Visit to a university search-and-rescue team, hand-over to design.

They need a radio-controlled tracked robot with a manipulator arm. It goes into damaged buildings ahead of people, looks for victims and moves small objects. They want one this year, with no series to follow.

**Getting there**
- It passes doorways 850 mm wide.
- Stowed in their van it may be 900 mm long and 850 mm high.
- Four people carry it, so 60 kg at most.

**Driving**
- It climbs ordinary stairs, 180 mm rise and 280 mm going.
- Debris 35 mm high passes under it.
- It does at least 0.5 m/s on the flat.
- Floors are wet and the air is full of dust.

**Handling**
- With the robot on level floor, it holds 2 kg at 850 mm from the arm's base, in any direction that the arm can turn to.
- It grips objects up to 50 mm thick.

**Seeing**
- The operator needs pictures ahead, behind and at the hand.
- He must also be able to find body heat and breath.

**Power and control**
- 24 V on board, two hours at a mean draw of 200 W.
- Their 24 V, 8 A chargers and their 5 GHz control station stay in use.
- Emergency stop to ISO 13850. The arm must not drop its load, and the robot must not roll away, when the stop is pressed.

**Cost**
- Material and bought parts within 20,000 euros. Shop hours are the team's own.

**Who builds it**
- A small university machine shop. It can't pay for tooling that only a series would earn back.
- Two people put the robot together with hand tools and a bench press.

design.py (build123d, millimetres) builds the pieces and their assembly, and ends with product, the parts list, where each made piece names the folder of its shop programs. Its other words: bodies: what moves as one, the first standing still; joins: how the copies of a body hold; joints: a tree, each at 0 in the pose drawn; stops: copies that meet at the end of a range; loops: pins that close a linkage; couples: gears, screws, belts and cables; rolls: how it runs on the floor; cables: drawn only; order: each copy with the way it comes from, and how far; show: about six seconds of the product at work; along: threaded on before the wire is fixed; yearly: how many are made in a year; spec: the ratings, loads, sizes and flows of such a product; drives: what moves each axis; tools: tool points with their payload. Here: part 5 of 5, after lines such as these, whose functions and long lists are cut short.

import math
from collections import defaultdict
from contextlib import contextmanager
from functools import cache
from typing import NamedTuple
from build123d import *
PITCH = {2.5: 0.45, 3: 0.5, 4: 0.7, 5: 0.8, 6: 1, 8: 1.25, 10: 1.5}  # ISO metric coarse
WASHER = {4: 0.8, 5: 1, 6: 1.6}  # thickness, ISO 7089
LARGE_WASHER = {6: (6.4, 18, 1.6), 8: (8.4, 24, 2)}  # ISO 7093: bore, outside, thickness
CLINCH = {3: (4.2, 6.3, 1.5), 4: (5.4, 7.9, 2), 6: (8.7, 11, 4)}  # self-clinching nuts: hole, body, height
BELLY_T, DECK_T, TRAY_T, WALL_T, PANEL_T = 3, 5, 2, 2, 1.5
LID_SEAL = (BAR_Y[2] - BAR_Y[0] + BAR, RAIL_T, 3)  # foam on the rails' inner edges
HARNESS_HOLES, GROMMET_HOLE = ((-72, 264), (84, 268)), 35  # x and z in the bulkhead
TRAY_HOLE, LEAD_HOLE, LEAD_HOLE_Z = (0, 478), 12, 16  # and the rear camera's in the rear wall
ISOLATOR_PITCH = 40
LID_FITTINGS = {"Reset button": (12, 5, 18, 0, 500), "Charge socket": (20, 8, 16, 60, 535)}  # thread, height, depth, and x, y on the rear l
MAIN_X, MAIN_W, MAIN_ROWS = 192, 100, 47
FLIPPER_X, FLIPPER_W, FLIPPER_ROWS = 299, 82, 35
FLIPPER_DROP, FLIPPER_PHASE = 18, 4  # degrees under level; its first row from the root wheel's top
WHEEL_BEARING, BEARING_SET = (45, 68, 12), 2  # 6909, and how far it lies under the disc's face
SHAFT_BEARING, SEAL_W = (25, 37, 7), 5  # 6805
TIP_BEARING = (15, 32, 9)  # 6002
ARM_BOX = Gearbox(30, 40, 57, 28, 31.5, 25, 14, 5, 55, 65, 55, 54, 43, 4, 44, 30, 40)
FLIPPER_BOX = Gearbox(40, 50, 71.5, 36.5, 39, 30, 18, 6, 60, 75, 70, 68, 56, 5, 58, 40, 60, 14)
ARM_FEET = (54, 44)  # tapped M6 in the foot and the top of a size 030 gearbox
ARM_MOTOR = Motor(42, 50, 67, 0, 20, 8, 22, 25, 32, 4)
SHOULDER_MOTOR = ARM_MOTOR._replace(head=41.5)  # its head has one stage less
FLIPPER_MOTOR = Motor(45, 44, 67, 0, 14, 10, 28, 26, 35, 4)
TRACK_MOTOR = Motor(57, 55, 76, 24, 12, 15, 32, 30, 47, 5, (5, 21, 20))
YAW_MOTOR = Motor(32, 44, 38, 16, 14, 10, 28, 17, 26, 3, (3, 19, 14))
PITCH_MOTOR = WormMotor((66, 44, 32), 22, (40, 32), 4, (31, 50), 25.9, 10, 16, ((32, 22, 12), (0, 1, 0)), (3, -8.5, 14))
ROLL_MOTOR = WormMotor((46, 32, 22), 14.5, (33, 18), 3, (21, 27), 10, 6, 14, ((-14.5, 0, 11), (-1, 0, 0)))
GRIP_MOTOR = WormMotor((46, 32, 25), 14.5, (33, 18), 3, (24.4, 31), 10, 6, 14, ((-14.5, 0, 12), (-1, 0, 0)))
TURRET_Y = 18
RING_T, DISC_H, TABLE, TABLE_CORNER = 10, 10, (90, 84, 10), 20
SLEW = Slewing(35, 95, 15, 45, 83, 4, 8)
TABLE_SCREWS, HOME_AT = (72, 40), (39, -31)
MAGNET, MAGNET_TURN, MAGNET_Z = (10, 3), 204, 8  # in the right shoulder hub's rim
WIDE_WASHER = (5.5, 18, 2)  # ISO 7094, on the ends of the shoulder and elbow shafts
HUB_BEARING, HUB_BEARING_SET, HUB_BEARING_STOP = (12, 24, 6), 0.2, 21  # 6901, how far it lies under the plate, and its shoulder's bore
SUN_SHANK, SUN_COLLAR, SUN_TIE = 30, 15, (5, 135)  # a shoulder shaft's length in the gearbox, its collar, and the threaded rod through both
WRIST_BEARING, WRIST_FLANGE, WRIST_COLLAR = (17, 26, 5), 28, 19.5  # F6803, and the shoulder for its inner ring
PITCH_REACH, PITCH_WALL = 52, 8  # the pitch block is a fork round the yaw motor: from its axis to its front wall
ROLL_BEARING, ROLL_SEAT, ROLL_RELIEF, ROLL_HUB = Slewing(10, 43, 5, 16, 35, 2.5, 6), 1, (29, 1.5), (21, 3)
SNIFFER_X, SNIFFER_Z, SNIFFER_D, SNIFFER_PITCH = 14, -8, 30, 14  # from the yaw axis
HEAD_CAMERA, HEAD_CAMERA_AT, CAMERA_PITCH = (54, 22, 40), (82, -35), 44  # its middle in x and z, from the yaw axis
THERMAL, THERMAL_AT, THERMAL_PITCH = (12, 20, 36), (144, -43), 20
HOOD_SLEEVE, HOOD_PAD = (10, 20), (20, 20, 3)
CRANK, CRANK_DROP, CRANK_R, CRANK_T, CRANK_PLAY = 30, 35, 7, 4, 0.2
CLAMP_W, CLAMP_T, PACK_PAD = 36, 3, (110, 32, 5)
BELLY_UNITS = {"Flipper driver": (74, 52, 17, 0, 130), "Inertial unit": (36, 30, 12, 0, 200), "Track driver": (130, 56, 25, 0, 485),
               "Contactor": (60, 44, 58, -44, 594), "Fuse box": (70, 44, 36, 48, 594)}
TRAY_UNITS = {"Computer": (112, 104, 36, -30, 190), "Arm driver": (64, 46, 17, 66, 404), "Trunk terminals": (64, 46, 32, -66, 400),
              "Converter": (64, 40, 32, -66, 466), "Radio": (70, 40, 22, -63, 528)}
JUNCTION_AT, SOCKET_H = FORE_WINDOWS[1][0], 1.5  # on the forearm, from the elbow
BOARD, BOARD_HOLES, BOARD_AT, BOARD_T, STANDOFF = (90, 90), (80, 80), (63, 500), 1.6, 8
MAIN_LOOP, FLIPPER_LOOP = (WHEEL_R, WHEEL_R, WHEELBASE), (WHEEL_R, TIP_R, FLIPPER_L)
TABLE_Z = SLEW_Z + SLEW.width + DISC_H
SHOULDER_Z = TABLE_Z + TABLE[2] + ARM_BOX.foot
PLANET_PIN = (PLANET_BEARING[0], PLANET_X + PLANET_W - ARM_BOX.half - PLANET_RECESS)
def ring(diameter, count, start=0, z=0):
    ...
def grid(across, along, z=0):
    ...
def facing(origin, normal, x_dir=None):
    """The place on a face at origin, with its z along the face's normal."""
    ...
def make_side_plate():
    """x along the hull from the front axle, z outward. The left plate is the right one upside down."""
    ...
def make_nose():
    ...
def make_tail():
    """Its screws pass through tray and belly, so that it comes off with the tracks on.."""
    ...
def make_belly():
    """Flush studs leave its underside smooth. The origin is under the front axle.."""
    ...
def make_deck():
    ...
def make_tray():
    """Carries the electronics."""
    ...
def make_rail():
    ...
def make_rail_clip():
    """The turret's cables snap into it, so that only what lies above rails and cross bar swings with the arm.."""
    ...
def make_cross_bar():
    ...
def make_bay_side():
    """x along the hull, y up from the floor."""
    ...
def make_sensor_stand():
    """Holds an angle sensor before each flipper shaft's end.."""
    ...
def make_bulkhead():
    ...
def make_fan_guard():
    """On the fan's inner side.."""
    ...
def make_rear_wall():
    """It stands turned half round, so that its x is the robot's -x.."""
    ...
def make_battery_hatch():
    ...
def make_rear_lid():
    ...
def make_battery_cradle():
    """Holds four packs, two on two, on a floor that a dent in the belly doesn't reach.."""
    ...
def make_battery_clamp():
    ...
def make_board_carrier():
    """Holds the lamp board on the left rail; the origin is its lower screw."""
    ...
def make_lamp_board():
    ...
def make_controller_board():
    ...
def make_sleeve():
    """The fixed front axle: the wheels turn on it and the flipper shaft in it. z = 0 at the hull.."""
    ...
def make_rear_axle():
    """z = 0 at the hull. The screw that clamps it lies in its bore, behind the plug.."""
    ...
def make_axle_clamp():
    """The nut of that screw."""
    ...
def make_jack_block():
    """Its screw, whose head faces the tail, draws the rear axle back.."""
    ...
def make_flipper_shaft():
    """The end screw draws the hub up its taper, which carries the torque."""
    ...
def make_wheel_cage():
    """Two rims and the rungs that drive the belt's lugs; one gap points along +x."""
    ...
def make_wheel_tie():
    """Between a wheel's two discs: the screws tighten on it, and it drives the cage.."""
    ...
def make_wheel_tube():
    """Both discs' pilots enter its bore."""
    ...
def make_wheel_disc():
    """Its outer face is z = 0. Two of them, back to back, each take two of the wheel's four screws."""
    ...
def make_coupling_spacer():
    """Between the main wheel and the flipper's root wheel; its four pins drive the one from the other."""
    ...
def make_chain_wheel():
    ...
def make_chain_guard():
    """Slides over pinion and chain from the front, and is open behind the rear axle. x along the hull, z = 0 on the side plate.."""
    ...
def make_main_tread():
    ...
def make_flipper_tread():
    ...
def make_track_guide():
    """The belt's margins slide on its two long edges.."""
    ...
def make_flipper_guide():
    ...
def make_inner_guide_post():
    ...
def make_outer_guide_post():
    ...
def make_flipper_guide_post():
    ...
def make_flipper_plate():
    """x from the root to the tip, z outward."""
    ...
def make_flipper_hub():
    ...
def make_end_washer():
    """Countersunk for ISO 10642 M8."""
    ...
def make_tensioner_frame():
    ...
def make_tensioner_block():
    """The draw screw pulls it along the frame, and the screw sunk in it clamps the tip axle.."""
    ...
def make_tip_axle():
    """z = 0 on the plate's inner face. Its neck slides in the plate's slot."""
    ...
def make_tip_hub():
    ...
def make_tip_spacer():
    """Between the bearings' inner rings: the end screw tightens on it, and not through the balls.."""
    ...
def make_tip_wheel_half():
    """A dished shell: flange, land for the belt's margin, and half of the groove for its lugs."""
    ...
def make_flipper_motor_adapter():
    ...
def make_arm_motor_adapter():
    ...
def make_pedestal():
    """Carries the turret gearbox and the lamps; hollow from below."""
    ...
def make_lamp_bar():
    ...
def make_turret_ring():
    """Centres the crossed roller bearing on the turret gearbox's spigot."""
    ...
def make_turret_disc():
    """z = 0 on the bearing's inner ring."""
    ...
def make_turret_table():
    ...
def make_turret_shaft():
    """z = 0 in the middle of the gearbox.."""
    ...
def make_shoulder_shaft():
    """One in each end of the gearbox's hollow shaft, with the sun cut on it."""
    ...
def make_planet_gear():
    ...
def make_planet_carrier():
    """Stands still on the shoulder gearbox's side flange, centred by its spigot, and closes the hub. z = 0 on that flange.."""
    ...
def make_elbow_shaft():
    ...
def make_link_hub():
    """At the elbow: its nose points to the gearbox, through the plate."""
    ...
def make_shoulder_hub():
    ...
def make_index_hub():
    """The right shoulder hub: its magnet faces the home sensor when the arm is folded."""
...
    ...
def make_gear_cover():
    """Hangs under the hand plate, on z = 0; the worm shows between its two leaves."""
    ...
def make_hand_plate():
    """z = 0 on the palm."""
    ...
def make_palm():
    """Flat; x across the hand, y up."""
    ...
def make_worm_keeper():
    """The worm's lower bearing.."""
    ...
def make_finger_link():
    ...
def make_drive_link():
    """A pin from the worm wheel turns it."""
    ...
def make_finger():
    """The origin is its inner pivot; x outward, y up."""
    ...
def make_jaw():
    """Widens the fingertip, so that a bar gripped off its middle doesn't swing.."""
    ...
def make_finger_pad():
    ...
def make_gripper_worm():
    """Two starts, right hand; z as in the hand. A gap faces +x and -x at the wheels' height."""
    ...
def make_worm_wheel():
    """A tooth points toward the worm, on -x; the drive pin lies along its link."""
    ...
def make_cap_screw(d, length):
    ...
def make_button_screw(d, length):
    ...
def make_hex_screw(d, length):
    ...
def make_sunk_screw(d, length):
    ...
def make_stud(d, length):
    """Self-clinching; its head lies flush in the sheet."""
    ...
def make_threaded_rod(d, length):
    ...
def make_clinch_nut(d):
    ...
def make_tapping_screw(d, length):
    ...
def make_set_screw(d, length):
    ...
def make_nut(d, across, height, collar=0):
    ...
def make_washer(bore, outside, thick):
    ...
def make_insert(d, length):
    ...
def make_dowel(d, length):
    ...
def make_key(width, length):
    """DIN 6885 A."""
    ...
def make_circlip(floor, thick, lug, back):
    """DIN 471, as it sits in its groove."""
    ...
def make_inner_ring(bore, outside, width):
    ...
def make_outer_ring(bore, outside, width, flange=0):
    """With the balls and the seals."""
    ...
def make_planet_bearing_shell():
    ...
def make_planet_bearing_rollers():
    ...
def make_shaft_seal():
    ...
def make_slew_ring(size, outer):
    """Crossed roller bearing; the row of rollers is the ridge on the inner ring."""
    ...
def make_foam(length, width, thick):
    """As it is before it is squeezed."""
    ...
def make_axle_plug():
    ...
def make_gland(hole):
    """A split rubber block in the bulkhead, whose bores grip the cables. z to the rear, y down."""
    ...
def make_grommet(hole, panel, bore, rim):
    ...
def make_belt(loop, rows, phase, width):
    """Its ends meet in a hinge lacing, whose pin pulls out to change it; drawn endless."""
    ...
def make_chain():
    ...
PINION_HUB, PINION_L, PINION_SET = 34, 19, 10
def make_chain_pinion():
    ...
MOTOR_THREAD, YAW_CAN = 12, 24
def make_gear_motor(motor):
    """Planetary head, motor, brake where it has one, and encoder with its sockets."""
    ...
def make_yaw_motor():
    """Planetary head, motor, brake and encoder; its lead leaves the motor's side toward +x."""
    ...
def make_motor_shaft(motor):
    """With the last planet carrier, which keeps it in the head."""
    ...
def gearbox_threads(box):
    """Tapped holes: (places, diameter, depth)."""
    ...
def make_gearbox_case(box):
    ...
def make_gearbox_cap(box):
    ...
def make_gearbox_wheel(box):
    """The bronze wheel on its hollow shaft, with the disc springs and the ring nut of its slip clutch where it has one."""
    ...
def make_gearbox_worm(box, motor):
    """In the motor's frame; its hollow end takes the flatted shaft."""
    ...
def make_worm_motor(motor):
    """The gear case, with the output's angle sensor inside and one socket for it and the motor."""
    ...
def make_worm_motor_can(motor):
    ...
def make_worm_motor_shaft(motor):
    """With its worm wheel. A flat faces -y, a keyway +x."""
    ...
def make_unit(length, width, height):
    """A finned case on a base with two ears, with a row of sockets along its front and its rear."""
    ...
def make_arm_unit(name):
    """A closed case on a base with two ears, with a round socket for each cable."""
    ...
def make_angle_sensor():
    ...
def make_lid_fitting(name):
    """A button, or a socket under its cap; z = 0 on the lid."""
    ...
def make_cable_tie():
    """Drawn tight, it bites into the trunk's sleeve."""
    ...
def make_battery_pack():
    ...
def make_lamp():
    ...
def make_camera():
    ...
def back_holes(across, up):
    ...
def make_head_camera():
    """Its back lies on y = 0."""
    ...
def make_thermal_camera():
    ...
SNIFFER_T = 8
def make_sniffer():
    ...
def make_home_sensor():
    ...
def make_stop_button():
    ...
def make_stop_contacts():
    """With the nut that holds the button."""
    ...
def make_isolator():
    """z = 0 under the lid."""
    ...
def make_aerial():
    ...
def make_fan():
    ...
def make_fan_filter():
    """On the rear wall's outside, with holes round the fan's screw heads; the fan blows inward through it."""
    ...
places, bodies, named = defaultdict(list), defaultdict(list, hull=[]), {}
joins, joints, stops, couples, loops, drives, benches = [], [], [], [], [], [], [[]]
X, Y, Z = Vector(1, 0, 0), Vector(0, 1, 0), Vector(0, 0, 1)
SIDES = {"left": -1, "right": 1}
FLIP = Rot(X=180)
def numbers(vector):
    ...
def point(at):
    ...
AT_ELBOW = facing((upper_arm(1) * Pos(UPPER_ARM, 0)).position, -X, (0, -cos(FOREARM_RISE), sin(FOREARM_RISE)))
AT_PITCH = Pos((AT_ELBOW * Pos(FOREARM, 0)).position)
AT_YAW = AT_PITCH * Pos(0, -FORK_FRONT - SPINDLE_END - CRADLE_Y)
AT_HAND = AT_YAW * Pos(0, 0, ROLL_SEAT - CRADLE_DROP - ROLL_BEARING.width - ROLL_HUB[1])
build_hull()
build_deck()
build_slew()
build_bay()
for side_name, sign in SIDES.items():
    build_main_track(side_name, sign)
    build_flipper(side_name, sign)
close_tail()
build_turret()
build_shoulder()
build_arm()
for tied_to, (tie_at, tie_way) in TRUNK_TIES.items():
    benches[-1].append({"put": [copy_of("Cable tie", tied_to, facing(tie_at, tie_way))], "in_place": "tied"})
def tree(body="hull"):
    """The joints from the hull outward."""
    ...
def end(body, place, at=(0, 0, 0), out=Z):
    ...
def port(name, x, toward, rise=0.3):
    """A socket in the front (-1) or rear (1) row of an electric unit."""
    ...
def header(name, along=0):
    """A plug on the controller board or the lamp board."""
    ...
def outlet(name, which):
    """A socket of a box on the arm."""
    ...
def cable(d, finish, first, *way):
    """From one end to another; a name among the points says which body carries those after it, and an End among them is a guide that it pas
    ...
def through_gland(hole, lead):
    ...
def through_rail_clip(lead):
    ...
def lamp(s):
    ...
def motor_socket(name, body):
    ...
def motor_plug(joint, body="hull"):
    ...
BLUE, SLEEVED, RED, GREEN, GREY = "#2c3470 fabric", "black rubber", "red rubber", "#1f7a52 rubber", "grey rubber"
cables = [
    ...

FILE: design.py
    cable(4, SLEEVED, port("Computer", 0, -1), (-22, 120, 216), (40, 126, 228), (72, 135, 258), *through_gland(1, "camera"), (84, 30, 280), (92, -4, 296), (122, -2, 289), *through_rail_clip("camera"),
          "turret", (128, 66, 352), (84, 84, 351), (73, 146, 350), (46, 174, 353), (19, 148, 360), (36, 98, 380), (33, 85, 430), (8, 45, 449),
          end("turret", Pos(0, TURRET_Y - ARM_FEET[0] / 2 + 16, SHOULDER_Z + ARM_BOX.top + 12), out=Y)),
    cable(3, SLEEVED, header("home"), (102, 490, 246), (114, 420, 256), (113, 330, 262), (104, 200, 276), *through_gland(1, "home"), (86, 50, 288), (94, 8, 304), (120, 8, 297), *through_rail_clip("home"),
          "turret", (130, 70, 345), (130, 112, 345), (100, 134, 343), (36, 160, 341), (12, 120, 341), (46, 64, 342), (50, 20, 339),  # inboard of the arm's plate
          end("turret", Pos(HOME_AT[0] + 9, TURRET_Y + HOME_AT[1] + 5, TABLE_Z + TABLE[2] + 3), out=Y)),
    cable(3, GREEN, header("lamps"), (50, 520, 250), (-20, 490, 256), (-80, 420, 268), (-108, 300, 266), (-92, 180, 278), *through_gland(0, "lamps"), (-70, 70, 280), (-54, 34, 307), (-55, -4, 320), header("lamp feed")),
    cable(3, GREEN, header("white"), (-101, -40, 286), (-94, -42, 252), (-98, -10, 222), (-80, 8, 216), (-52, 7, 216), (-31, -12, 218), lamp(-1)),
    cable(3, GREEN, header("amber"), (-83, -42, 283), (-84, -36, 248), (-95, -2, 226), (-80, 10, 219), (-44, 11, 216), (15, -8, 218), lamp(1)),
    cable(6, SLEEVED, outlet("Junction box", "forearm"), outlet("Forearm driver", "feed")),
    cable(6, SLEEVED, outlet("Forearm driver", "elbow"), *[end("forearm", AT_ELBOW, (along, ARM_BOX.centres + up, across), out)  # flat, so that the wrist folds over it
          for along, up, across, out in ((170, 11, 41, X), (205, 5, 42, X - Y / 5), (225, 1, 21, -Z))], motor_plug("elbow", "forearm")),
    cable(5, SLEEVED, outlet("Forearm driver", "pitch"), (-40, 231, 595), (-44, 140, 628), motor_socket("Pitch motor", "forearm")),
    cable(5, SLEEVED, outlet("Junction box", "thermal"), (75, 204, 612), (124, 170, 590), "pitch link", (152, 110, 613), (174, 84, 658), (162, 61, 666),
          end("pitch link", AT_PITCH, (THERMAL_AT[0] + THERMAL[0] / 2, -PITCH_REACH - THERMAL[1] / 2, THERMAL_AT[1] + THERMAL[2] / 2 - 3), X + Z)),
    cable(5, SLEEVED, outlet("Junction box", "head"), (58, 195, 630), (80, 135, 586), "pitch link", (121, 100, 621), (137, 72, 639),
          end("pitch link", AT_PITCH, (HEAD_CAMERA_AT[0] + HEAD_CAMERA[0] / 2 + 8, -PITCH_REACH - HEAD_CAMERA[1] / 2, HEAD_CAMERA_AT[1] - 2), X)),
    cable(5, SLEEVED, *[end("pitch link", AT_PITCH, (x, 0, 0), X) for x in (YAW_CAN / 2 + SOCKET_H, TRUNNION_END + 2)], (66, 108, 692), (85, 90, 685), outlet("Wrist driver", "yaw")),
    cable(4, SLEEVED, outlet("Wrist driver", "roll"), (61, 81, 619), (29, 65, 636), (10, 50, 664), (-22, 38, 666), "yaw link", (-34, 10, 682), motor_socket("Roll motor", "yaw link")),
    cable(2.5, SLEEVED, outlet("Wrist driver", "gas"), (62, 83, 615), (28, 70, 637), (5, 52, 661), (-25, 42, 667), "yaw link", (-40, 8, 684), (-26, -28, 684),
          end("yaw link", AT_YAW * SNIFFER, (-SNIFFER_D / 2, 0, SNIFFER_T / 2), -X)),
    cable(4, SLEEVED, outlet("Wrist driver", "grip"), (104, 84, 580), (76, 78, 552), (47, 72, 578), (24, 68, 630), (0, 56, 659), (-30, 44, 662),
          "yaw link", (-50, 10, 660), "hand", (-56, -14, 648), (-38, -24, 637), motor_socket("Grip motor", "hand")),
]


# ================================================================ what each piece is
ALU, HARD_ALU, SHEET, STEEL, NYLON = "aluminium 6061-T6", "aluminium 7075-T6", "aluminium 5052-H32", "steel C45", "PA12"
BRIGHT, DARK, BLACK, CREAM = "aluminium", "#34363c paint", "#17181a plastic", "#e4e0c6"
MADE = {
    (ALU, BRIGHT): ("Side plate", "Cross bar", "Jack block", "Wheel tie", "Flipper plate", "Tensioner frame", "Tip hub",
                    "Flipper motor adapter", "Arm motor adapter", "Pedestal", "Turret table", "Elbow spacer", "Upper arm plate", "Upper arm post",
                    "Forearm plate", "Forearm post", "Hand plate", "Rail", "Belly", "Wheel tube", "Tip spacer"),
    (ALU, "black anodised aluminium"): ("Deck", "Wheel disc", "Turret ring", "Yaw housing"),
    (ALU, "dark grey anodised aluminium"): ("Palm", "Finger", "Finger link", "Drive link", "Jaw"),
    (HARD_ALU, "purple anodised aluminium"): ("Hand bridge",),
    (HARD_ALU, "black anodised aluminium"): ("Roll cradle", "Pitch block", "Planet carrier"),
    (HARD_ALU, BRIGHT): ("Sleeve", "Flipper hub", "Chain wheel", "Rear axle", "Axle clamp", "Yaw spindle", "Turret disc", "Tensioner block", "Sensor bracket",
                         "Inner guide post", "Outer guide post", "Flipper guide post"),
    (HARD_ALU, CREAM + " paint"): ("Link hub", "Shoulder hub", "Index hub"),
    (SHEET, BRIGHT): ("Sensor stand", "Tray", "Battery clamp", "Fan guard", "Battery hatch", "Rear lid", "Bay side", "Rear wall"),
    (SHEET, "black anodised aluminium"): ("Bulkhead",),
    (STEEL, "zinc steel"): ("Tip axle", "End washer", "Roll hub", "Gripper worm"),
    ("alloy steel 42CrMo4", "zinc steel"): ("Flipper shaft", "Turret shaft", "Elbow shaft"),
    ("alloy steel 42CrMo4", "blackened steel"): ("Shoulder shaft", "Planet gear"),
    ("phosphor bronze", "black oxide"): ("Worm wheel", "Worm keeper"),
    ("acetal (POM)", CREAM + " plastic"): ("Coupling spacer",),
    ("HDPE", BLACK): ("Track guide", "Flipper guide"),
    (NYLON, "#8a93a3 plastic"): ("Nose", "Tail"),
    (NYLON, BLACK): ("Wheel cage", "Tip wheel half", "Battery cradle", "Lamp bar", "Camera hood", "Board carrier", "Harness clip", "Rail clip", "Chain guard", "Gear cover"),
    ("rubber NR", "black rubber"): ("Main tread", "Flipper tread", "Finger pad"),
    ("FR4", "green plastic"): ("Lamp board", "Controller board"),
}


def threads(*sets):
    """Tapped holes of a bought piece, each set as (places, diameter, depth)."""
    return [{"male": False, "d": d, "pitch": PITCH[d], "from": numbers(p.position), "to": numbers((p * Pos(0, 0, -depth)).position)} for spots, d, depth in sets for p in spots]


def bought(name, material, finish, grams, *holes, **more):
    return {"bought": name, "material": material, "finish": finish, "grams": grams, **({"threads": threads(*holes)} if holes else {}), **more}


def gearbox_pieces(size, box, name, grams):
    return {f"{size} gearbox case": bought(name, "aluminium A380", "#d4d6d2 paint", grams[0], *gearbox_threads(box)),
            f"{size} gearbox cap": bought(name, "rubber", "#3a3c42 rubber", grams[1]),
            f"{size} gearbox worm": bought(name, "steel", "steel", grams[2]),
            f"{size} gearbox wheel": bought(name, "bronze", "bronze", grams[3])}


def motor_pieces(size, motor, name, grams, first_hole=0):
    return {f"{size} motor": bought(name, "steel", "dark grey paint", grams[0], (ring(motor.pcd, 4, first_hole), motor.screw, MOTOR_THREAD)),
            f"{size} motor shaft": bought(name, "steel", "steel", grams[1])}


def worm_motor_pieces(piece, motor, rating, finishes, grams):
    name = f"self-locking worm gear motor with absolute output encoder, 24 V, {rating}, {motor.shaft} mm shaft"
    return {piece: bought(name, "zinc alloy", finishes[0], grams[0], ([p * FLIP for p in motor_holes(motor)], motor.screw, 2 * motor.screw)),
            f"{piece} can": bought(name, "steel", finishes[1], grams[1]),
            f"{piece} shaft": bought(name, "steel", "steel", grams[2])}


def slew_pieces(piece, size, rating, grams):
    name = f"bolted crossed roller bearing {size.bore} x {size.outside} x {size.width}, static {rating} kN"
    return {f"{piece} outer ring": bought(name, "bearing steel", "steel", grams[0]),
            f"{piece} inner ring": bought(name, "bearing steel", "steel", grams[1], (size.inner_holes(size.width), size.screw, size.width))}


def fitting_pieces(piece, name, grams):
    d, _, depth = LID_FITTINGS[piece][:3]
    thread = lambda male, z: [{"male": male, "d": d, "pitch": 1, "from": [0, 0, 0], "to": [0, 0, z]}]
    return {piece: bought(name, "brass", "nickel", grams[0], threads=thread(True, -depth)), f"{piece} nut": bought(name, "brass", "nickel", grams[1], threads=thread(False, 2))}


def bearing_pieces(code, name, grams):
    return {f"Bearing {code} {part} ring": bought(name, "bearing steel", "steel", g) for part, g in zip(("inner", "outer"), grams)}


def screw_piece(piece):
    kind, _, size = piece.split()
    standard = {"Cap": "ISO4762", "Black": "ISO4762", "Button": "ISO7380", "Hex": "ISO4017", "Sunk": "ISO10642", "Set": "ISO4026"}[kind]
    return {"bought": f"{standard} {size}", "finish": "blackened steel" if kind in ("Black", "Sunk") else "stainless steel"}


STOP_NAME = "latching emergency stop switch for a 22 mm hole, two break contacts"
BOUGHT = {
    **gearbox_pieces("Arm", ARM_BOX, "worm gearbox size 030, 40:1, hollow shaft 14 mm, with its bearings and seals", (680, 10, 150, 360)),
    **gearbox_pieces("Flipper", FLIPPER_BOX, "worm gearbox size 040, 60:1, hollow shaft 18 mm, slip clutch set to 100 N m, with its bearings and seals", (1280, 20, 280, 850)),
    **motor_pieces("Arm", ARM_MOTOR, "dc motor with 51:1 planetary head and battery-free multi-turn absolute encoder, 42 mm, 24 V 50 W, 110 rpm, 2.7 N m", (717, 12)),
    **motor_pieces("Shoulder", SHOULDER_MOTOR, "dc motor with 19:1 planetary head and battery-free multi-turn absolute encoder, 42 mm, 24 V 60 W, 355 rpm, 1.1 N m", (658, 12)),
    **motor_pieces("Flipper", FLIPPER_MOTOR, "dc motor with 27:1 planetary head and encoder, 45 mm, 24 V 150 W, 300 rpm, 3 N m", (790, 22)),
    **motor_pieces("Track", TRACK_MOTOR, "brushless motor with 25:1 planetary head, spring brake and encoder, 57 mm, 24 V 300 W, 150 rpm, 16.5 N m", (1830, 55)),
    **motor_pieces("Yaw", YAW_MOTOR, "dc motor with 411:1 planetary head, spring brake and battery-free multi-turn absolute encoder, 32 mm, 24 V 20 W, 15 rpm, 6 N m", (320, 20), 45),
    **worm_motor_pieces("Pitch motor", PITCH_MOTOR, "5 rpm, 7 N m", ("#d4d6d2 paint", "nickel"), (225, 150, 26)),
    **worm_motor_pieces("Roll motor", ROLL_MOTOR, "10 rpm, 1 N m", (DARK, DARK), (90, 45, 8)),
    **worm_motor_pieces("Grip motor", GRIP_MOTOR, "60 rpm, 0.5 N m", ("#6c707a paint", "nickel"), (95, 52, 9)),
    **bearing_pieces("6909", "sealed ball bearing 6909, 45 x 68 x 12", (45, 85)),
    **bearing_pieces("6805", "sealed ball bearing 6805, 25 x 37 x 7", (8, 14)),
    **bearing_pieces("6002", "sealed ball bearing 6002, 15 x 32 x 9", (10, 20)),
    **bearing_pieces("6901", "sealed ball bearing 6901, 12 x 24 x 6", (4, 7)),
    **{f"Planet bearing {part}": bought("needle roller bearing DIN 618, 6 x 10 x 9, static 2.7 kN", "bearing steel", "steel", grams) for part, grams in (("shell", 1.4), ("rollers", 1.1))},
    "Planet pin": bought("hardened dowel pin 6 m6 x 18, steel, ISO 8734", "hardened steel, 60 HRC", "ground steel", 4),
    **bearing_pieces("F6803", "flanged ball bearing F6803, 17 x 26 x 5", (3, 6)),
    **slew_pieces("Slew bearing", SLEW, 22.3, (371, 249)),
    **slew_pieces("Roll bearing", ROLL_BEARING, 1.4, (29, 17)),
    "Shaft seal": bought("rotary shaft seal 25 x 37 x 5, type A, nbr", "rubber", "black rubber", 6),
    "Main belt": bought("corded rubber belt with drive lugs and a hinge lacing, 38 mm pitch, 100 wide, 47 lugs", "rubber", "black rubber", 1250, flexible=True),
    "Flipper belt": bought("corded rubber belt with drive lugs and a hinge lacing, 38 mm pitch, 82 wide, 35 lugs", "rubber", "black rubber", 820, flexible=True),
    "Chain": bought("roller chain 06B-1, simplex, 62 pitches", "steel", "grey steel", 240),
    "Chain pinion": bought("short-hub motor pinion for 3/8 inch chain, 15 teeth, 19 long, finished bore 15 with keyway and set screw", STEEL, "steel", 134, ([facing((PINION_HUB / 2, 0, PINION_SET), X)], 5, 7)),
    "Circlip 45": bought("shaft circlip DIN 471 45 x 1.75, groove 42.5 x 1.85", "spring steel", "blackened spring steel", 7, flexible=True),
    "Circlip 18": bought("shaft circlip DIN 471 18 x 1.2, groove 17 x 1.3", "spring steel", "blackened spring steel", 1.2, flexible=True),
    "Circlip 17": bought("shaft circlip DIN 471 17 x 1, groove 16.2 x 1.1", "spring steel", "blackened spring steel", 0.8, flexible=True),
    "Nut M6": {"bought": "ISO4032 M6"},
    **{f"Lock nut M{d}": {"bought": f"ISO10511 M{d}"} for d in (4, 5)},
    **{f"Washer M{d}": {"bought": f"ISO7089 M{d}"} for d in WASHER},
    **{f"Clinch nut M{d}": {"bought": f"CLINCH M{d}"} for d in CLINCH},
    **{f"Stud M4x{length}": {"bought": f"STUD M4x{length}"} for length in (12, 16)},
    "Shoulder tie rod": {"bought": f"ROD M{SUN_TIE[0]}x{SUN_TIE[1]}", "finish": "stainless steel"},
    "Carrier screw with thread lock": screw_piece("Button screw M6x16"),
    "Magnet": {"bought": "MAGNET 10x3"},
    "Hood sleeve": bought("plain aluminium sleeve, bore 6.4, 10 across, 20 long", "aluminium", "aluminium", 2.5),
    "Camera pad": bought("self-adhesive EPDM foam pad 20 x 20 x 3", "foam", "black foam", 0.2),
    "Battery pad": bought("self-adhesive EPDM foam strip 110 x 32 x 5", "foam", "black foam", 2.5),
    "Axle plug": bought("ribbed polyethylene plug for a 36 mm bore", "LDPE", BLACK, 5),
    **{f"Large washer M{d}": bought(f"large washer ISO 7093 M{d}, {' x '.join(map(str, LARGE_WASHER[d]))}", "stainless steel", "stainless steel", grams) for d, grams in ((6, 2.8), (8, 6.2))},
    "Lid seal": bought("self-adhesive closed-cell EPDM foam strip 520 x 5 x 3", "foam", "black foam", 1.2),
    "Cable tie": bought("cable tie 3.6 x 140, nylon, 180 N", "PA6", "white plastic", 0.6, flexible=True),
    "Wide washer M5": bought("extra-large washer ISO 7094 M5, 5.5 x 18 x 2", "stainless steel", "stainless steel", 3.6),
    "Insert M5": {"bought": "INSERT M5x10"},
    "Tapping screw 2.9x9.5": {"bought": "TAPPING 2.9x9.5"},
    "Board spacer": bought("spacer sleeve 3.2 x 6 x 8, nylon", "PA6", "white plastic", 0.2),
    "Tray grommet": bought("rubber grommet for a 35 mm hole, 35 x 28, 2 mm panel", "rubber", "black rubber", 5, flexible=True),
    "Lead grommet": bought("split rubber grommet, bore 7, for a 12 mm hole in 2 mm sheet", "rubber", "black rubber", 1, flexible=True),
    "Trunk gland": bought("split rubber cable gland with strain relief, for a 35 mm hole, cables of 18 and 3 mm", "rubber", "black rubber", 11, flexible=True),
    "Lead gland": bought("split rubber cable gland with strain relief, for a 35 mm hole, cables of 10, 4 and 3 mm", "rubber", "black rubber", 13, flexible=True),
    "Battery pack": bought("lithium battery pack 24 V 6 Ah, 30 A, with protection board, thermistor and a lead with a keyed plug", "lithium cells", "blue plastic", 880),
    "Fuse box": bought("covered fuse box with a 25 A fuse for each of four packs, a 60 A main fuse, branch fuses of 30, 20, 10 and 7.5 A, and a negative bus", "PBT", "black plastic", 165),
    **fitting_pieces("Charge socket", "two-pole keyed panel socket with a screw cap, 20 mm, 10 A", (24, 3)),

    **fitting_pieces("Reset button", "sealed push-button switch for a 12 mm hole, one make contact, 2 A", (9, 1)),
    "Isolator": bought("battery isolator switch 100 A", "PA6", "red plastic", 130, (grid(ISOLATOR_PITCH, 0), 4, 9)),
    "Contactor": bought("contactor 100 A, coil 12 V 4 W with suppressor, mirror contact and fused taps for pre-charging", "PBT", "black plastic", 320),
    "Track driver": bought("two-channel brushless motor driver 24 V, 2 x 30 A, CAN with 12 V for its logic, brake outputs", "aluminium", DARK, 330),
    "Flipper driver": bought("two-channel dc motor driver 24 V, 2 x 15 A, CAN with 12 V for its logic, encoder and angle sensor inputs", "aluminium", DARK, 90),
    "Arm driver": bought("two-channel dc motor driver 24 V, 2 x 7 A, CAN with 12 V for its logic, encoder inputs", "aluminium", DARK, 70),
    "Forearm driver": bought("two-channel dc motor driver 24 V, 2 x 5 A, CAN with 12 V for its logic, encoder inputs", "aluminium", DARK, 35),
    "Wrist driver": bought("three-channel dc motor driver 24 V, 3 x 2 A, CAN with 12 V for its logic, encoder inputs, brake output", "aluminium", DARK, 35),
    "Trunk terminals": bought("covered terminal block, 20 A, with sockets for CAN and USB", "PBT", "black plastic", 60),
    "Junction box": bought("distribution box with USB hub, one inlet and four outlets", "ABS", BLACK, 35),
    "Converter": bought("dc converter 24 V to 12 V, 10 A, three fused outlets", "aluminium", "aluminium", 190),
    "Computer": bought("single-board computer in a finned case, 12 V 25 W", "aluminium", DARK, 480),
    "Radio": bought("5 GHz radio link 12 V 6 W, two SMA leads", "aluminium", "aluminium", 110),
    "Inertial unit": bought("inertial measuring unit 12 V 0.5 W, CAN", "aluminium", "orange paint", 25),
    "Angle sensor": bought("contactless absolute angle sensor 5 V, 360 degrees, with its lead", "PBT", "black plastic", 12),
    "Magnet bolt": bought("angle sensor's magnet on an M6 x 10 stud", "brass", "nickel", 5, threads=[{"male": True, "d": 6, "pitch": 1, "from": [0, 0, 0], "to": [0, 0, -10]}]),
    "Aerial": bought("5 GHz whip aerial on an M6 panel stud", "TPU", "black plastic", 18, threads=[{"male": True, "d": 6, "pitch": 1, "from": [0, 0, 0], "to": [0, 0, -9]}]),
    "Fan": bought("axial fan 60 x 60 x 15, 12 V 1.5 W, 28 m3/h", "PBT", "black plastic", 41),
    "Fan filter": bought("open-cell filter foam 66 x 66 x 6 with a self-adhesive edge, punched for four screw heads", "foam", "black foam", 0.8),
    "Stop button": bought(STOP_NAME, "PA6", "red plastic", 28, threads=[{"male": True, "d": 22, "pitch": 1.5, "from": [0, 0, 0], "to": [0, 0, -13]}]),
    "Stop contacts": bought(STOP_NAME, "PA6", "grey plastic", 32, threads=[{"male": False, "d": 22, "pitch": 1.5, "from": [0, 0, 0], "to": [0, 0, -11.5]}]),
    "White lamp": bought("LED spot lamp 12 V 3 W, white", "aluminium", "#f2e6d4 plastic", 18),
    "Amber lamp": bought("LED spot lamp 12 V 3 W, amber", "aluminium", "#f0d848 plastic", 18),
    "Camera": bought("USB camera 5 V 1 W, wide angle", "ABS", "#4a4e58 plastic", 22),
    "Head camera": bought("USB action camera 5 V 2 W", "ABS", "#8088a0 plastic", 75, (back_holes(CAMERA_PITCH, 0), 3, 9)),
    "Thermal camera": bought("USB thermal camera 5 V 0.5 W", "aluminium", DARK, 16, (back_holes(0, THERMAL_PITCH), 2.5, 7)),
    "Gas sensor": bought("carbon dioxide sensor with microphone, 12 V 0.5 W, CAN", "ABS", BLACK, 8),
    "Home sensor": bought("Hall switch 12 V, 3 mT, open collector", "PBT", "red plastic", 6),
    **{piece: screw_piece(piece) for piece in places if " screw M" in piece},
    **{piece: {"bought": "ISO2338 " + piece.split()[1], "finish": "stainless steel"} for piece in places if piece.startswith("Dowel")},
    **{f"Key {w}x{length}": bought(f"parallel key DIN6885 A {w} x {w} x {length}, steel C45", STEEL, "steel", round(w * w * length * 0.0075, 1))
       for w, length in ((3, 14), (5, 20), (5, 25), (5, 50), (6, 20), (6, 22), (6, 50))},
}
pieces = {name: {"folder": name.lower().replace(" ", "_"), "material": material, "finish": finish} for (material, finish), names in MADE.items() for name in names} | BOUGHT

if __name__ == "__main__":
    assembly = Compound(children=[
        *[place * make_side_plate() for place in places["Side plate"]],  # Side plate
        *[place * make_flipper_motor_adapter() for place in places["Flipper motor adapter"]],  # Flipper motor adapter
        *[place * make_sleeve() for place in places["Sleeve"]],  # Sleeve
        *[place * make_flipper_shaft() for place in places["Flipper shaft"]],  # Flipper shaft
        *[place * make_rear_axle() for place in places["Rear axle"]],  # Rear axle
        *[place * make_axle_clamp() for place in places["Axle clamp"]],  # Axle clamp
        *[place * make_jack_block() for place in places["Jack block"]],  # Jack block
        *[place * make_belly() for place in places["Belly"]],  # Belly
        *[place * make_sensor_stand() for place in places["Sensor stand"]],  # Sensor stand
        *[place * make_battery_cradle() for place in places["Battery cradle"]],  # Battery cradle
        *[place * make_nose() for place in places["Nose"]],  # Nose
        *[place * make_battery_clamp() for place in places["Battery clamp"]],  # Battery clamp
        *[place * make_pedestal() for place in places["Pedestal"]],  # Pedestal
        *[place * make_arm_motor_adapter() for place in places["Arm motor adapter"]],  # Arm motor adapter
        *[place * make_lamp_bar() for place in places["Lamp bar"]],  # Lamp bar
        *[place * make_deck() for place in places["Deck"]],  # Deck
        *[place * make_turret_ring() for place in places["Turret ring"]],  # Turret ring
        *[place * make_turret_shaft() for place in places["Turret shaft"]],  # Turret shaft
        *[place * make_tray() for place in places["Tray"]],  # Tray
        *[place * make_bulkhead() for place in places["Bulkhead"]],  # Bulkhead
        *[place * make_rear_wall() for place in places["Rear wall"]],  # Rear wall
        *[place * make_fan_guard() for place in places["Fan guard"]],  # Fan guard
        *[place * make_controller_board() for place in places["Controller board"]],  # Controller board
        *[place * make_camera_hood() for place in places["Camera hood"]],  # Camera hood
        *[place * make_cross_bar() for place in places["Cross bar"]],  # Cross bar
        *[place * make_bay_side() for place in places["Bay side"]],  # Bay side
        *[place * make_rail() for place in places["Rail"]],  # Rail
        *[place * make_rail_clip() for place in places["Rail clip"]],  # Rail clip
        *[place * make_board_carrier() for place in places["Board carrier"]],  # Board carrier
        *[place * make_lamp_board() for place in places["Lamp board"]],  # Lamp board
        *[place * make_rear_lid() for place in places["Rear lid"]],  # Rear lid
        *[place * make_battery_hatch() for place in places["Battery hatch"]],  # Battery hatch
        *[place * make_wheel_cage() for place in places["Wheel cage"]],  # Wheel cage
        *[place * make_wheel_tie() for place in places["Wheel tie"]],  # Wheel tie
        *[place * make_wheel_disc() for place in places["Wheel disc"]],  # Wheel disc
        *[place * make_wheel_tube() for place in places["Wheel tube"]],  # Wheel tube
        *[place * make_chain_wheel() for place in places["Chain wheel"]],  # Chain wheel
        *[place * make_chain_guard() for place in places["Chain guard"]],  # Chain guard
        *[place * make_inner_guide_post() for place in places["Inner guide post"]],  # Inner guide post
        *[place * make_track_guide() for place in places["Track guide"]],  # Track guide
        *[place * make_outer_guide_post() for place in places["Outer guide post"]],  # Outer guide post
        *[place * make_main_tread() for place in places["Main tread"]],  # Main tread
        *[place * make_coupling_spacer() for place in places["Coupling spacer"]],  # Coupling spacer
        *[place * make_flipper_plate() for place in places["Flipper plate"]],  # Flipper plate
        *[place * make_flipper_hub() for place in places["Flipper hub"]],  # Flipper hub
        *[place * make_flipper_guide_post() for place in places["Flipper guide post"]],  # Flipper guide post
        *[place * make_flipper_guide() for place in places["Flipper guide"]],  # Flipper guide
        *[place * make_tensioner_frame() for place in places["Tensioner frame"]],  # Tensioner frame
        *[place * make_tensioner_block() for place in places["Tensioner block"]],  # Tensioner block
        *[place * make_tip_axle() for place in places["Tip axle"]],  # Tip axle
        *[place * make_tip_hub() for place in places["Tip hub"]],  # Tip hub
        *[place * make_tip_spacer() for place in places["Tip spacer"]],  # Tip spacer
        *[place * make_tip_wheel_half() for place in places["Tip wheel half"]],  # Tip wheel half
        *[place * make_end_washer() for place in places["End washer"]],  # End washer
        *[place * make_flipper_tread() for place in places["Flipper tread"]],  # Flipper tread
        *[place * make_tail() for place in places["Tail"]],  # Tail
        *[place * make_turret_disc() for place in places["Turret disc"]],  # Turret disc
        *[place * make_turret_table() for place in places["Turret table"]],  # Turret table
        *[place * make_shoulder_shaft() for place in places["Shoulder shaft"]],  # Shoulder shaft
        *[place * make_planet_carrier() for place in places["Planet carrier"]],  # Planet carrier
        *[place * make_planet_gear() for place in places["Planet gear"]],  # Planet gear
        *[place * make_shoulder_hub() for place in places["Shoulder hub"]],  # Shoulder hub
        *[place * make_link_hub() for place in places["Link hub"]],  # Link hub
        *[place * make_index_hub() for place in places["Index hub"]],  # Index hub
        *[place * make_upper_arm_plate() for place in places["Upper arm plate"]],  # Upper arm plate
        *[place * make_upper_arm_post() for place in places["Upper arm post"]],  # Upper arm post
        *[place * make_forearm_plate() for place in places["Forearm plate"]],  # Forearm plate
        *[place * make_forearm_post() for place in places["Forearm post"]],  # Forearm post
        *[place * make_pitch_block() for place in places["Pitch block"]],  # Pitch block
        *[place * make_yaw_housing() for place in places["Yaw housing"]],  # Yaw housing
        *[place * make_yaw_spindle() for place in places["Yaw spindle"]],  # Yaw spindle
        *[place * make_sensor_bracket() for place in places["Sensor bracket"]],  # Sensor bracket
        *[place * make_roll_cradle() for place in places["Roll cradle"]],  # Roll cradle
        *[place * make_roll_hub() for place in places["Roll hub"]],  # Roll hub
        *[place * make_hand_bridge() for place in places["Hand bridge"]],  # Hand bridge
        *[place * make_hand_plate() for place in places["Hand plate"]],  # Hand plate
        *[place * make_gripper_worm() for place in places["Gripper worm"]],  # Gripper worm
        *[place * make_palm() for place in places["Palm"]],  # Palm
        *[place * make_worm_keeper() for place in places["Worm keeper"]],  # Worm keeper
        *[place * make_drive_link() for place in places["Drive link"]],  # Drive link
        *[place * make_worm_wheel() for place in places["Worm wheel"]],  # Worm wheel
        *[place * make_finger_link() for place in places["Finger link"]],  # Finger link
        *[place * make_finger() for place in places["Finger"]],  # Finger
        *[place * make_jaw() for place in places["Jaw"]],  # Jaw
        *[place * make_finger_pad() for place in places["Finger pad"]],  # Finger pad
        *[place * make_gear_cover() for place in places["Gear cover"]],  # Gear cover
        *[place * make_elbow_shaft() for place in places["Elbow shaft"]],  # Elbow shaft
        *[place * make_elbow_spacer() for place in places["Elbow spacer"]],  # Elbow spacer
        *[place * make_harness_clip() for place in places["Harness clip"]],  # Harness clip
        *[place * make_gearbox_case(FLIPPER_BOX) for place in places["Flipper gearbox case"]],  # Flipper gearbox case
        *[place * make_gearbox_cap(FLIPPER_BOX) for place in places["Flipper gearbox cap"]],  # Flipper gearbox cap
        *[place * make_gearbox_worm(FLIPPER_BOX, FLIPPER_MOTOR) for place in places["Flipper gearbox worm"]],  # Flipper gearbox worm
        *[place * make_gearbox_wheel(FLIPPER_BOX) for place in places["Flipper gearbox wheel"]],  # Flipper gearbox wheel
        *[place * make_gear_motor(FLIPPER_MOTOR) for place in places["Flipper motor"]],  # Flipper motor
        *[place * make_motor_shaft(FLIPPER_MOTOR) for place in places["Flipper motor shaft"]],  # Flipper motor shaft
        *[place * make_inner_ring(*SHAFT_BEARING) for place in places["Bearing 6805 inner ring"]],  # Bearing 6805 inner ring
        *[place * make_outer_ring(*SHAFT_BEARING) for place in places["Bearing 6805 outer ring"]],  # Bearing 6805 outer ring
        *[place * make_shaft_seal() for place in places["Shaft seal"]],  # Shaft seal
        *[place * make_hex_screw(6, 10) for place in places["Magnet bolt"]],  # Magnet bolt
        *[place * make_gear_motor(TRACK_MOTOR) for place in places["Track motor"]],  # Track motor
        *[place * make_motor_shaft(TRACK_MOTOR) for place in places["Track motor shaft"]],  # Track motor shaft
        *[place * make_chain_pinion() for place in places["Chain pinion"]],  # Chain pinion
        *[place * make_angle_sensor() for place in places["Angle sensor"]],  # Angle sensor
        *[place * make_unit(*BELLY_UNITS["Flipper driver"][:3]) for place in places["Flipper driver"]],  # Flipper driver
        *[place * make_unit(*BELLY_UNITS["Inertial unit"][:3]) for place in places["Inertial unit"]],  # Inertial unit
        *[place * make_unit(*BELLY_UNITS["Track driver"][:3]) for place in places["Track driver"]],  # Track driver
        *[place * make_unit(*BELLY_UNITS["Contactor"][:3]) for place in places["Contactor"]],  # Contactor
        *[place * make_unit(*BELLY_UNITS["Fuse box"][:3]) for place in places["Fuse box"]],  # Fuse box
        *[place * make_battery_pack() for place in places["Battery pack"]],  # Battery pack
        *[place * make_foam(*PACK_PAD) for place in places["Battery pad"]],  # Battery pad
        *[place * make_gearbox_case(ARM_BOX) for place in places["Arm gearbox case"]],  # Arm gearbox case
        *[place * make_gearbox_cap(ARM_BOX) for place in places["Arm gearbox cap"]],  # Arm gearbox cap
        *[place * make_gearbox_worm(ARM_BOX, ARM_MOTOR) for place in places["Arm gearbox worm"]],  # Arm gearbox worm
        *[place * make_gearbox_wheel(ARM_BOX) for place in places["Arm gearbox wheel"]],  # Arm gearbox wheel
        *[place * make_gear_motor(ARM_MOTOR) for place in places["Arm motor"]],  # Arm motor
        *[place * make_motor_shaft(ARM_MOTOR) for place in places["Arm motor shaft"]],  # Arm motor shaft
        *[place * make_gear_motor(SHOULDER_MOTOR) for place in places["Shoulder motor"]],  # Shoulder motor
        *[place * make_motor_shaft(SHOULDER_MOTOR) for place in places["Shoulder motor shaft"]],  # Shoulder motor shaft
        *[place * make_lamp() for place in places["White lamp"]],  # White lamp
        *[place * make_lamp() for place in places["Amber lamp"]],  # Amber lamp
        *[place * make_slew_ring(SLEW, outer=True) for place in places["Slew bearing outer ring"]],  # Slew bearing outer ring
        *[place * make_slew_ring(SLEW, outer=False) for place in places["Slew bearing inner ring"]],  # Slew bearing inner ring
        *[place * make_grommet(GROMMET_HOLE, TRAY_T, 28, 42) for place in places["Tray grommet"]],  # Tray grommet
        *[place * make_gland(0) for place in places["Trunk gland"]],  # Trunk gland
        *[place * make_gland(1) for place in places["Lead gland"]],  # Lead gland
        *[place * make_grommet(LEAD_HOLE, WALL_T, 7, 16) for place in places["Lead grommet"]],  # Lead grommet
        *[place * make_fan() for place in places["Fan"]],  # Fan
        *[place * make_fan_filter() for place in places["Fan filter"]],  # Fan filter
        *[place * make_unit(*TRAY_UNITS["Computer"][:3]) for place in places["Computer"]],  # Computer
        *[place * make_unit(*TRAY_UNITS["Arm driver"][:3]) for place in places["Arm driver"]],  # Arm driver
        *[place * make_unit(*TRAY_UNITS["Trunk terminals"][:3]) for place in places["Trunk terminals"]],  # Trunk terminals
        *[place * make_unit(*TRAY_UNITS["Converter"][:3]) for place in places["Converter"]],  # Converter
        *[place * make_unit(*TRAY_UNITS["Radio"][:3]) for place in places["Radio"]],  # Radio
        *[place * make_washer(3.2, 6, STANDOFF) for place in places["Board spacer"]],  # Board spacer
        *[place * make_camera() for place in places["Camera"]],  # Camera
        *[place * make_foam(*HOOD_PAD) for place in places["Camera pad"]],  # Camera pad
        *[place * make_washer(6.4, *HOOD_SLEEVE) for place in places["Hood sleeve"]],  # Hood sleeve
        *[place * make_foam(*LID_SEAL) for place in places["Lid seal"]],  # Lid seal
        *[place * make_stop_button() for place in places["Stop button"]],  # Stop button
        *[place * make_stop_contacts() for place in places["Stop contacts"]],  # Stop contacts
        *[place * make_isolator() for place in places["Isolator"]],  # Isolator
        *[place * make_aerial() for place in places["Aerial"]],  # Aerial
        *[place * make_lid_fitting("Reset button") for place in places["Reset button"]],  # Reset button
        *[place * make_nut(12, 14, 2) for place in places["Reset button nut"]],  # Reset button nut
        *[place * make_lid_fitting("Charge socket") for place in places["Charge socket"]],  # Charge socket
        *[place * make_nut(20, 23, 2) for place in places["Charge socket nut"]],  # Charge socket nut
        *[place * make_inner_ring(*WHEEL_BEARING) for place in places["Bearing 6909 inner ring"]],  # Bearing 6909 inner ring
        *[place * make_outer_ring(*WHEEL_BEARING) for place in places["Bearing 6909 outer ring"]],  # Bearing 6909 outer ring
        *[place * make_chain() for place in places["Chain"]],  # Chain
        *[place * make_belt(MAIN_LOOP, MAIN_ROWS, 0, MAIN_W) for place in places["Main belt"]],  # Main belt
        *[place * make_inner_ring(*TIP_BEARING) for place in places["Bearing 6002 inner ring"]],  # Bearing 6002 inner ring
        *[place * make_outer_ring(*TIP_BEARING) for place in places["Bearing 6002 outer ring"]],  # Bearing 6002 outer ring
        *[place * make_belt(FLIPPER_LOOP, FLIPPER_ROWS, FLIPPER_PHASE, FLIPPER_W) for place in places["Flipper belt"]],  # Flipper belt
        *[place * make_axle_plug() for place in places["Axle plug"]],  # Axle plug
        *[place * make_home_sensor() for place in places["Home sensor"]],  # Home sensor
        *[place * make_dowel(*MAGNET) for place in places["Magnet"]],  # Magnet
        *[place * make_dowel(*PLANET_PIN) for place in places["Planet pin"]],  # Planet pin
        *[place * make_threaded_rod(*SUN_TIE) for place in places["Shoulder tie rod"]],  # Shoulder tie rod
        *[place * make_button_screw(6, 16) for place in places["Carrier screw with thread lock"]],  # Carrier screw with thread lock
        *[place * make_planet_bearing_shell() for place in places["Planet bearing shell"]],  # Planet bearing shell
        *[place * make_planet_bearing_rollers() for place in places["Planet bearing rollers"]],  # Planet bearing rollers
        *[place * make_inner_ring(*HUB_BEARING) for place in places["Bearing 6901 inner ring"]],  # Bearing 6901 inner ring
        *[place * make_outer_ring(*HUB_BEARING) for place in places["Bearing 6901 outer ring"]],  # Bearing 6901 outer ring
        *[place * make_inner_ring(*WRIST_BEARING) for place in places["Bearing F6803 inner ring"]],  # Bearing F6803 inner ring
        *[place * make_outer_ring(*WRIST_BEARING, flange=WRIST_FLANGE) for place in places["Bearing F6803 outer ring"]],  # Bearing F6803 outer ring
        *[place * make_arm_unit("Forearm driver") for place in places["Forearm driver"]],  # Forearm driver
        *[place * make_worm_motor(PITCH_MOTOR) for place in places["Pitch motor"]],  # Pitch motor
        *[place * make_worm_motor_can(PITCH_MOTOR) for place in places["Pitch motor can"]],  # Pitch motor can
        *[place * make_worm_motor_shaft(PITCH_MOTOR) for place in places["Pitch motor shaft"]],  # Pitch motor shaft
        *[place * make_yaw_motor() for place in places["Yaw motor"]],  # Yaw motor
        *[place * make_motor_shaft(YAW_MOTOR) for place in places["Yaw motor shaft"]],  # Yaw motor shaft
        *[place * make_head_camera() for place in places["Head camera"]],  # Head camera
        *[place * make_thermal_camera() for place in places["Thermal camera"]],  # Thermal camera
        *[place * make_arm_unit("Wrist driver") for place in places["Wrist driver"]],  # Wrist driver
        *[place * make_worm_motor(ROLL_MOTOR) for place in places["Roll motor"]],  # Roll motor
        *[place * make_worm_motor_can(ROLL_MOTOR) for place in places["Roll motor can"]],  # Roll motor can
        *[place * make_worm_motor_shaft(ROLL_MOTOR) for place in places["Roll motor shaft"]],  # Roll motor shaft
        *[place * make_slew_ring(ROLL_BEARING, outer=True) for place in places["Roll bearing outer ring"]],  # Roll bearing outer ring
        *[place * make_slew_ring(ROLL_BEARING, outer=False) for place in places["Roll bearing inner ring"]],  # Roll bearing inner ring
        *[place * make_sniffer() for place in places["Gas sensor"]],  # Gas sensor
        *[place * make_worm_motor(GRIP_MOTOR) for place in places["Grip motor"]],  # Grip motor
        *[place * make_worm_motor_can(GRIP_MOTOR) for place in places["Grip motor can"]],  # Grip motor can
        *[place * make_worm_motor_shaft(GRIP_MOTOR) for place in places["Grip motor shaft"]],  # Grip motor shaft
        *[place * make_arm_unit("Junction box") for place in places["Junction box"]],  # Junction box
        *[place * make_cable_tie() for place in places["Cable tie"]],  # Cable tie
        *[place * make_cap_screw(5, 12) for place in places["Black screw M5x12"]],  # Black screw M5x12
        *[place * make_cap_screw(5, 16) for place in places["Black screw M5x16"]],  # Black screw M5x16
        *[place * make_cap_screw(6, 20) for place in places["Black screw M6x20"]],  # Black screw M6x20
        *[place * make_cap_screw(6, 25) for place in places["Black screw M6x25"]],  # Black screw M6x25
        *[place * make_button_screw(10, 20) for place in places["Button screw M10x20"]],  # Button screw M10x20
        *[place * make_button_screw(3, 10) for place in places["Button screw M3x10"]],  # Button screw M3x10
        *[place * make_button_screw(3, 16) for place in places["Button screw M3x16"]],  # Button screw M3x16
        *[place * make_button_screw(4, 10) for place in places["Button screw M4x10"]],  # Button screw M4x10
        *[place * make_button_screw(4, 12) for place in places["Button screw M4x12"]],  # Button screw M4x12
        *[place * make_button_screw(4, 16) for place in places["Button screw M4x16"]],  # Button screw M4x16
        *[place * make_button_screw(4, 25) for place in places["Button screw M4x25"]],  # Button screw M4x25
        *[place * make_button_screw(4, 6) for place in places["Button screw M4x6"]],  # Button screw M4x6
        *[place * make_button_screw(4, 8) for place in places["Button screw M4x8"]],  # Button screw M4x8
        *[place * make_button_screw(5, 12) for place in places["Button screw M5x12"]],  # Button screw M5x12
        *[place * make_button_screw(5, 14) for place in places["Button screw M5x14"]],  # Button screw M5x14
        *[place * make_button_screw(5, 16) for place in places["Button screw M5x16"]],  # Button screw M5x16
        *[place * make_button_screw(5, 20) for place in places["Button screw M5x20"]],  # Button screw M5x20
        *[place * make_button_screw(6, 12) for place in places["Button screw M6x12"]],  # Button screw M6x12
        *[place * make_button_screw(6, 16) for place in places["Button screw M6x16"]],  # Button screw M6x16
        *[place * make_button_screw(6, 25) for place in places["Button screw M6x25"]],  # Button screw M6x25
        *[place * make_button_screw(8, 40) for place in places["Button screw M8x40"]],  # Button screw M8x40
        *[place * make_cap_screw(10, 30) for place in places["Cap screw M10x30"]],  # Cap screw M10x30
        *[place * make_cap_screw(2.5, 10) for place in places["Cap screw M2.5x10"]],  # Cap screw M2.5x10
        *[place * make_cap_screw(2.5, 12) for place in places["Cap screw M2.5x12"]],  # Cap screw M2.5x12
        *[place * make_cap_screw(3, 10) for place in places["Cap screw M3x10"]],  # Cap screw M3x10
        *[place * make_cap_screw(3, 12) for place in places["Cap screw M3x12"]],  # Cap screw M3x12
        *[place * make_cap_screw(3, 16) for place in places["Cap screw M3x16"]],  # Cap screw M3x16
        *[place * make_cap_screw(3, 20) for place in places["Cap screw M3x20"]],  # Cap screw M3x20
        *[place * make_cap_screw(3, 8) for place in places["Cap screw M3x8"]],  # Cap screw M3x8
        *[place * make_cap_screw(4, 12) for place in places["Cap screw M4x12"]],  # Cap screw M4x12
        *[place * make_cap_screw(4, 16) for place in places["Cap screw M4x16"]],  # Cap screw M4x16
        *[place * make_cap_screw(4, 20) for place in places["Cap screw M4x20"]],  # Cap screw M4x20
        *[place * make_cap_screw(5, 12) for place in places["Cap screw M5x12"]],  # Cap screw M5x12
        *[place * make_cap_screw(5, 16) for place in places["Cap screw M5x16"]],  # Cap screw M5x16
        *[place * make_cap_screw(5, 25) for place in places["Cap screw M5x25"]],  # Cap screw M5x25
        *[place * make_cap_screw(5, 80) for place in places["Cap screw M5x80"]],  # Cap screw M5x80
        *[place * make_cap_screw(6, 12) for place in places["Cap screw M6x12"]],  # Cap screw M6x12
        *[place * make_cap_screw(6, 16) for place in places["Cap screw M6x16"]],  # Cap screw M6x16
        *[place * make_cap_screw(6, 30) for place in places["Cap screw M6x30"]],  # Cap screw M6x30
        *[place * make_cap_screw(6, 35) for place in places["Cap screw M6x35"]],  # Cap screw M6x35
        *[place * make_cap_screw(8, 120) for place in places["Cap screw M8x120"]],  # Cap screw M8x120
        *[place * make_circlip(16.2, 1, 3.8, 2.3) for place in places["Circlip 17"]],  # Circlip 17
        *[place * make_circlip(17, 1.2, 3.9, 2.4) for place in places["Circlip 18"]],  # Circlip 18
        *[place * make_circlip(42.5, 1.75, 6.7, 4.7) for place in places["Circlip 45"]],  # Circlip 45
        *[place * make_clinch_nut(3) for place in places["Clinch nut M3"]],  # Clinch nut M3
        *[place * make_clinch_nut(4) for place in places["Clinch nut M4"]],  # Clinch nut M4
        *[place * make_clinch_nut(6) for place in places["Clinch nut M6"]],  # Clinch nut M6
        *[place * make_dowel(3, 14) for place in places["Dowel 3x14"]],  # Dowel 3x14
        *[place * make_dowel(5, 20) for place in places["Dowel 5x20"]],  # Dowel 5x20
        *[place * make_dowel(5, 32) for place in places["Dowel 5x32"]],  # Dowel 5x32
        *[place * make_dowel(8, 35) for place in places["Dowel 8x35"]],  # Dowel 8x35
        *[place * make_hex_screw(5, 20) for place in places["Hex screw M5x20"]],  # Hex screw M5x20
        *[place * make_insert(5, 10) for place in places["Insert M5"]],  # Insert M5
        *[place * make_key(3, 14) for place in places["Key 3x14"]],  # Key 3x14
        *[place * make_key(5, 20) for place in places["Key 5x20"]],  # Key 5x20
        *[place * make_key(5, 25) for place in places["Key 5x25"]],  # Key 5x25
        *[place * make_key(5, 50) for place in places["Key 5x50"]],  # Key 5x50
        *[place * make_key(6, 20) for place in places["Key 6x20"]],  # Key 6x20
        *[place * make_key(6, 22) for place in places["Key 6x22"]],  # Key 6x22
        *[place * make_key(6, 50) for place in places["Key 6x50"]],  # Key 6x50
        *[place * make_washer(*LARGE_WASHER[6]) for place in places["Large washer M6"]],  # Large washer M6
        *[place * make_washer(*LARGE_WASHER[8]) for place in places["Large washer M8"]],  # Large washer M8
        *[place * make_nut(4, 7, 3.2, 1.8) for place in places["Lock nut M4"]],  # Lock nut M4
        *[place * make_nut(5, 8, 4.7, 1.5) for place in places["Lock nut M5"]],  # Lock nut M5
        *[place * make_nut(6, 10, 5.2) for place in places["Nut M6"]],  # Nut M6
        *[place * make_set_screw(3, 4) for place in places["Set screw M3x4"]],  # Set screw M3x4
        *[place * make_set_screw(5, 8) for place in places["Set screw M5x8"]],  # Set screw M5x8
        *[place * make_stud(4, 12) for place in places["Stud M4x12"]],  # Stud M4x12
        *[place * make_stud(4, 16) for place in places["Stud M4x16"]],  # Stud M4x16
        *[place * make_sunk_screw(8, 20) for place in places["Sunk screw M8x20"]],  # Sunk screw M8x20
        *[place * make_tapping_screw(2.9, 9.5) for place in places["Tapping screw 2.9x9.5"]],  # Tapping screw 2.9x9.5
        *[place * make_washer(4.3, 9, WASHER[4]) for place in places["Washer M4"]],  # Washer M4
        *[place * make_washer(5.3, 10, WASHER[5]) for place in places["Washer M5"]],  # Washer M5
        *[place * make_washer(6.4, 12, WASHER[6]) for place in places["Washer M6"]],  # Washer M6
        *[place * make_washer(*WIDE_WASHER) for place in places["Wide washer M5"]],  # Wide washer M5
    ])

product = {
    "name": "Tracked rescue robot with flippers and folding arm",
    "yearly": 1,
    "pieces": pieces,
    "bodies": dict(bodies),
    "joins": joins,
    "joints": tree(),
    "stops": stops,
    "loops": loops,
    "couples": couples,
    "drives": drives,
    "tools": [{"on": "Palm-1", "at": point((AT_HAND * Pos(0, 0, -175)).position), "payload_kg": 2}],
    "rolls": {"along": [0, -1, 0], "wheels": [[f"{name} track", named[f"{name} driver"]] for name in SIDES]},
    "cables": cables,
    "order": benches[0],
    "show": [
        {"move": {"roll": 300, "left flipper": -60, "elbow": -25}, "seconds": 1.2},
        {"move": {"left flipper": 0, "shoulder": 50, "elbow": -70, "wrist pitch": -30, "wrist yaw": 30, "grip": CRANK_DROP}, "seconds": 1.2},
        {"move": {"shoulder": 135, "elbow": -60, "wrist pitch": -75, "wrist yaw": 0}, "seconds": 1.3},
        {"move": {"grip": -35}, "seconds": 0.6},
        {"move": {"shoulder": 85, "wrist roll": 90, "right flipper": -30}, "seconds": 1},
        {"move": {"turret": -50, "roll": 100, "right flipper": 0}, "seconds": 1.2},
    ],
    "spec": {"grams": 60000, "volts": 24, "watts": 200, "run_hours": 2},
}
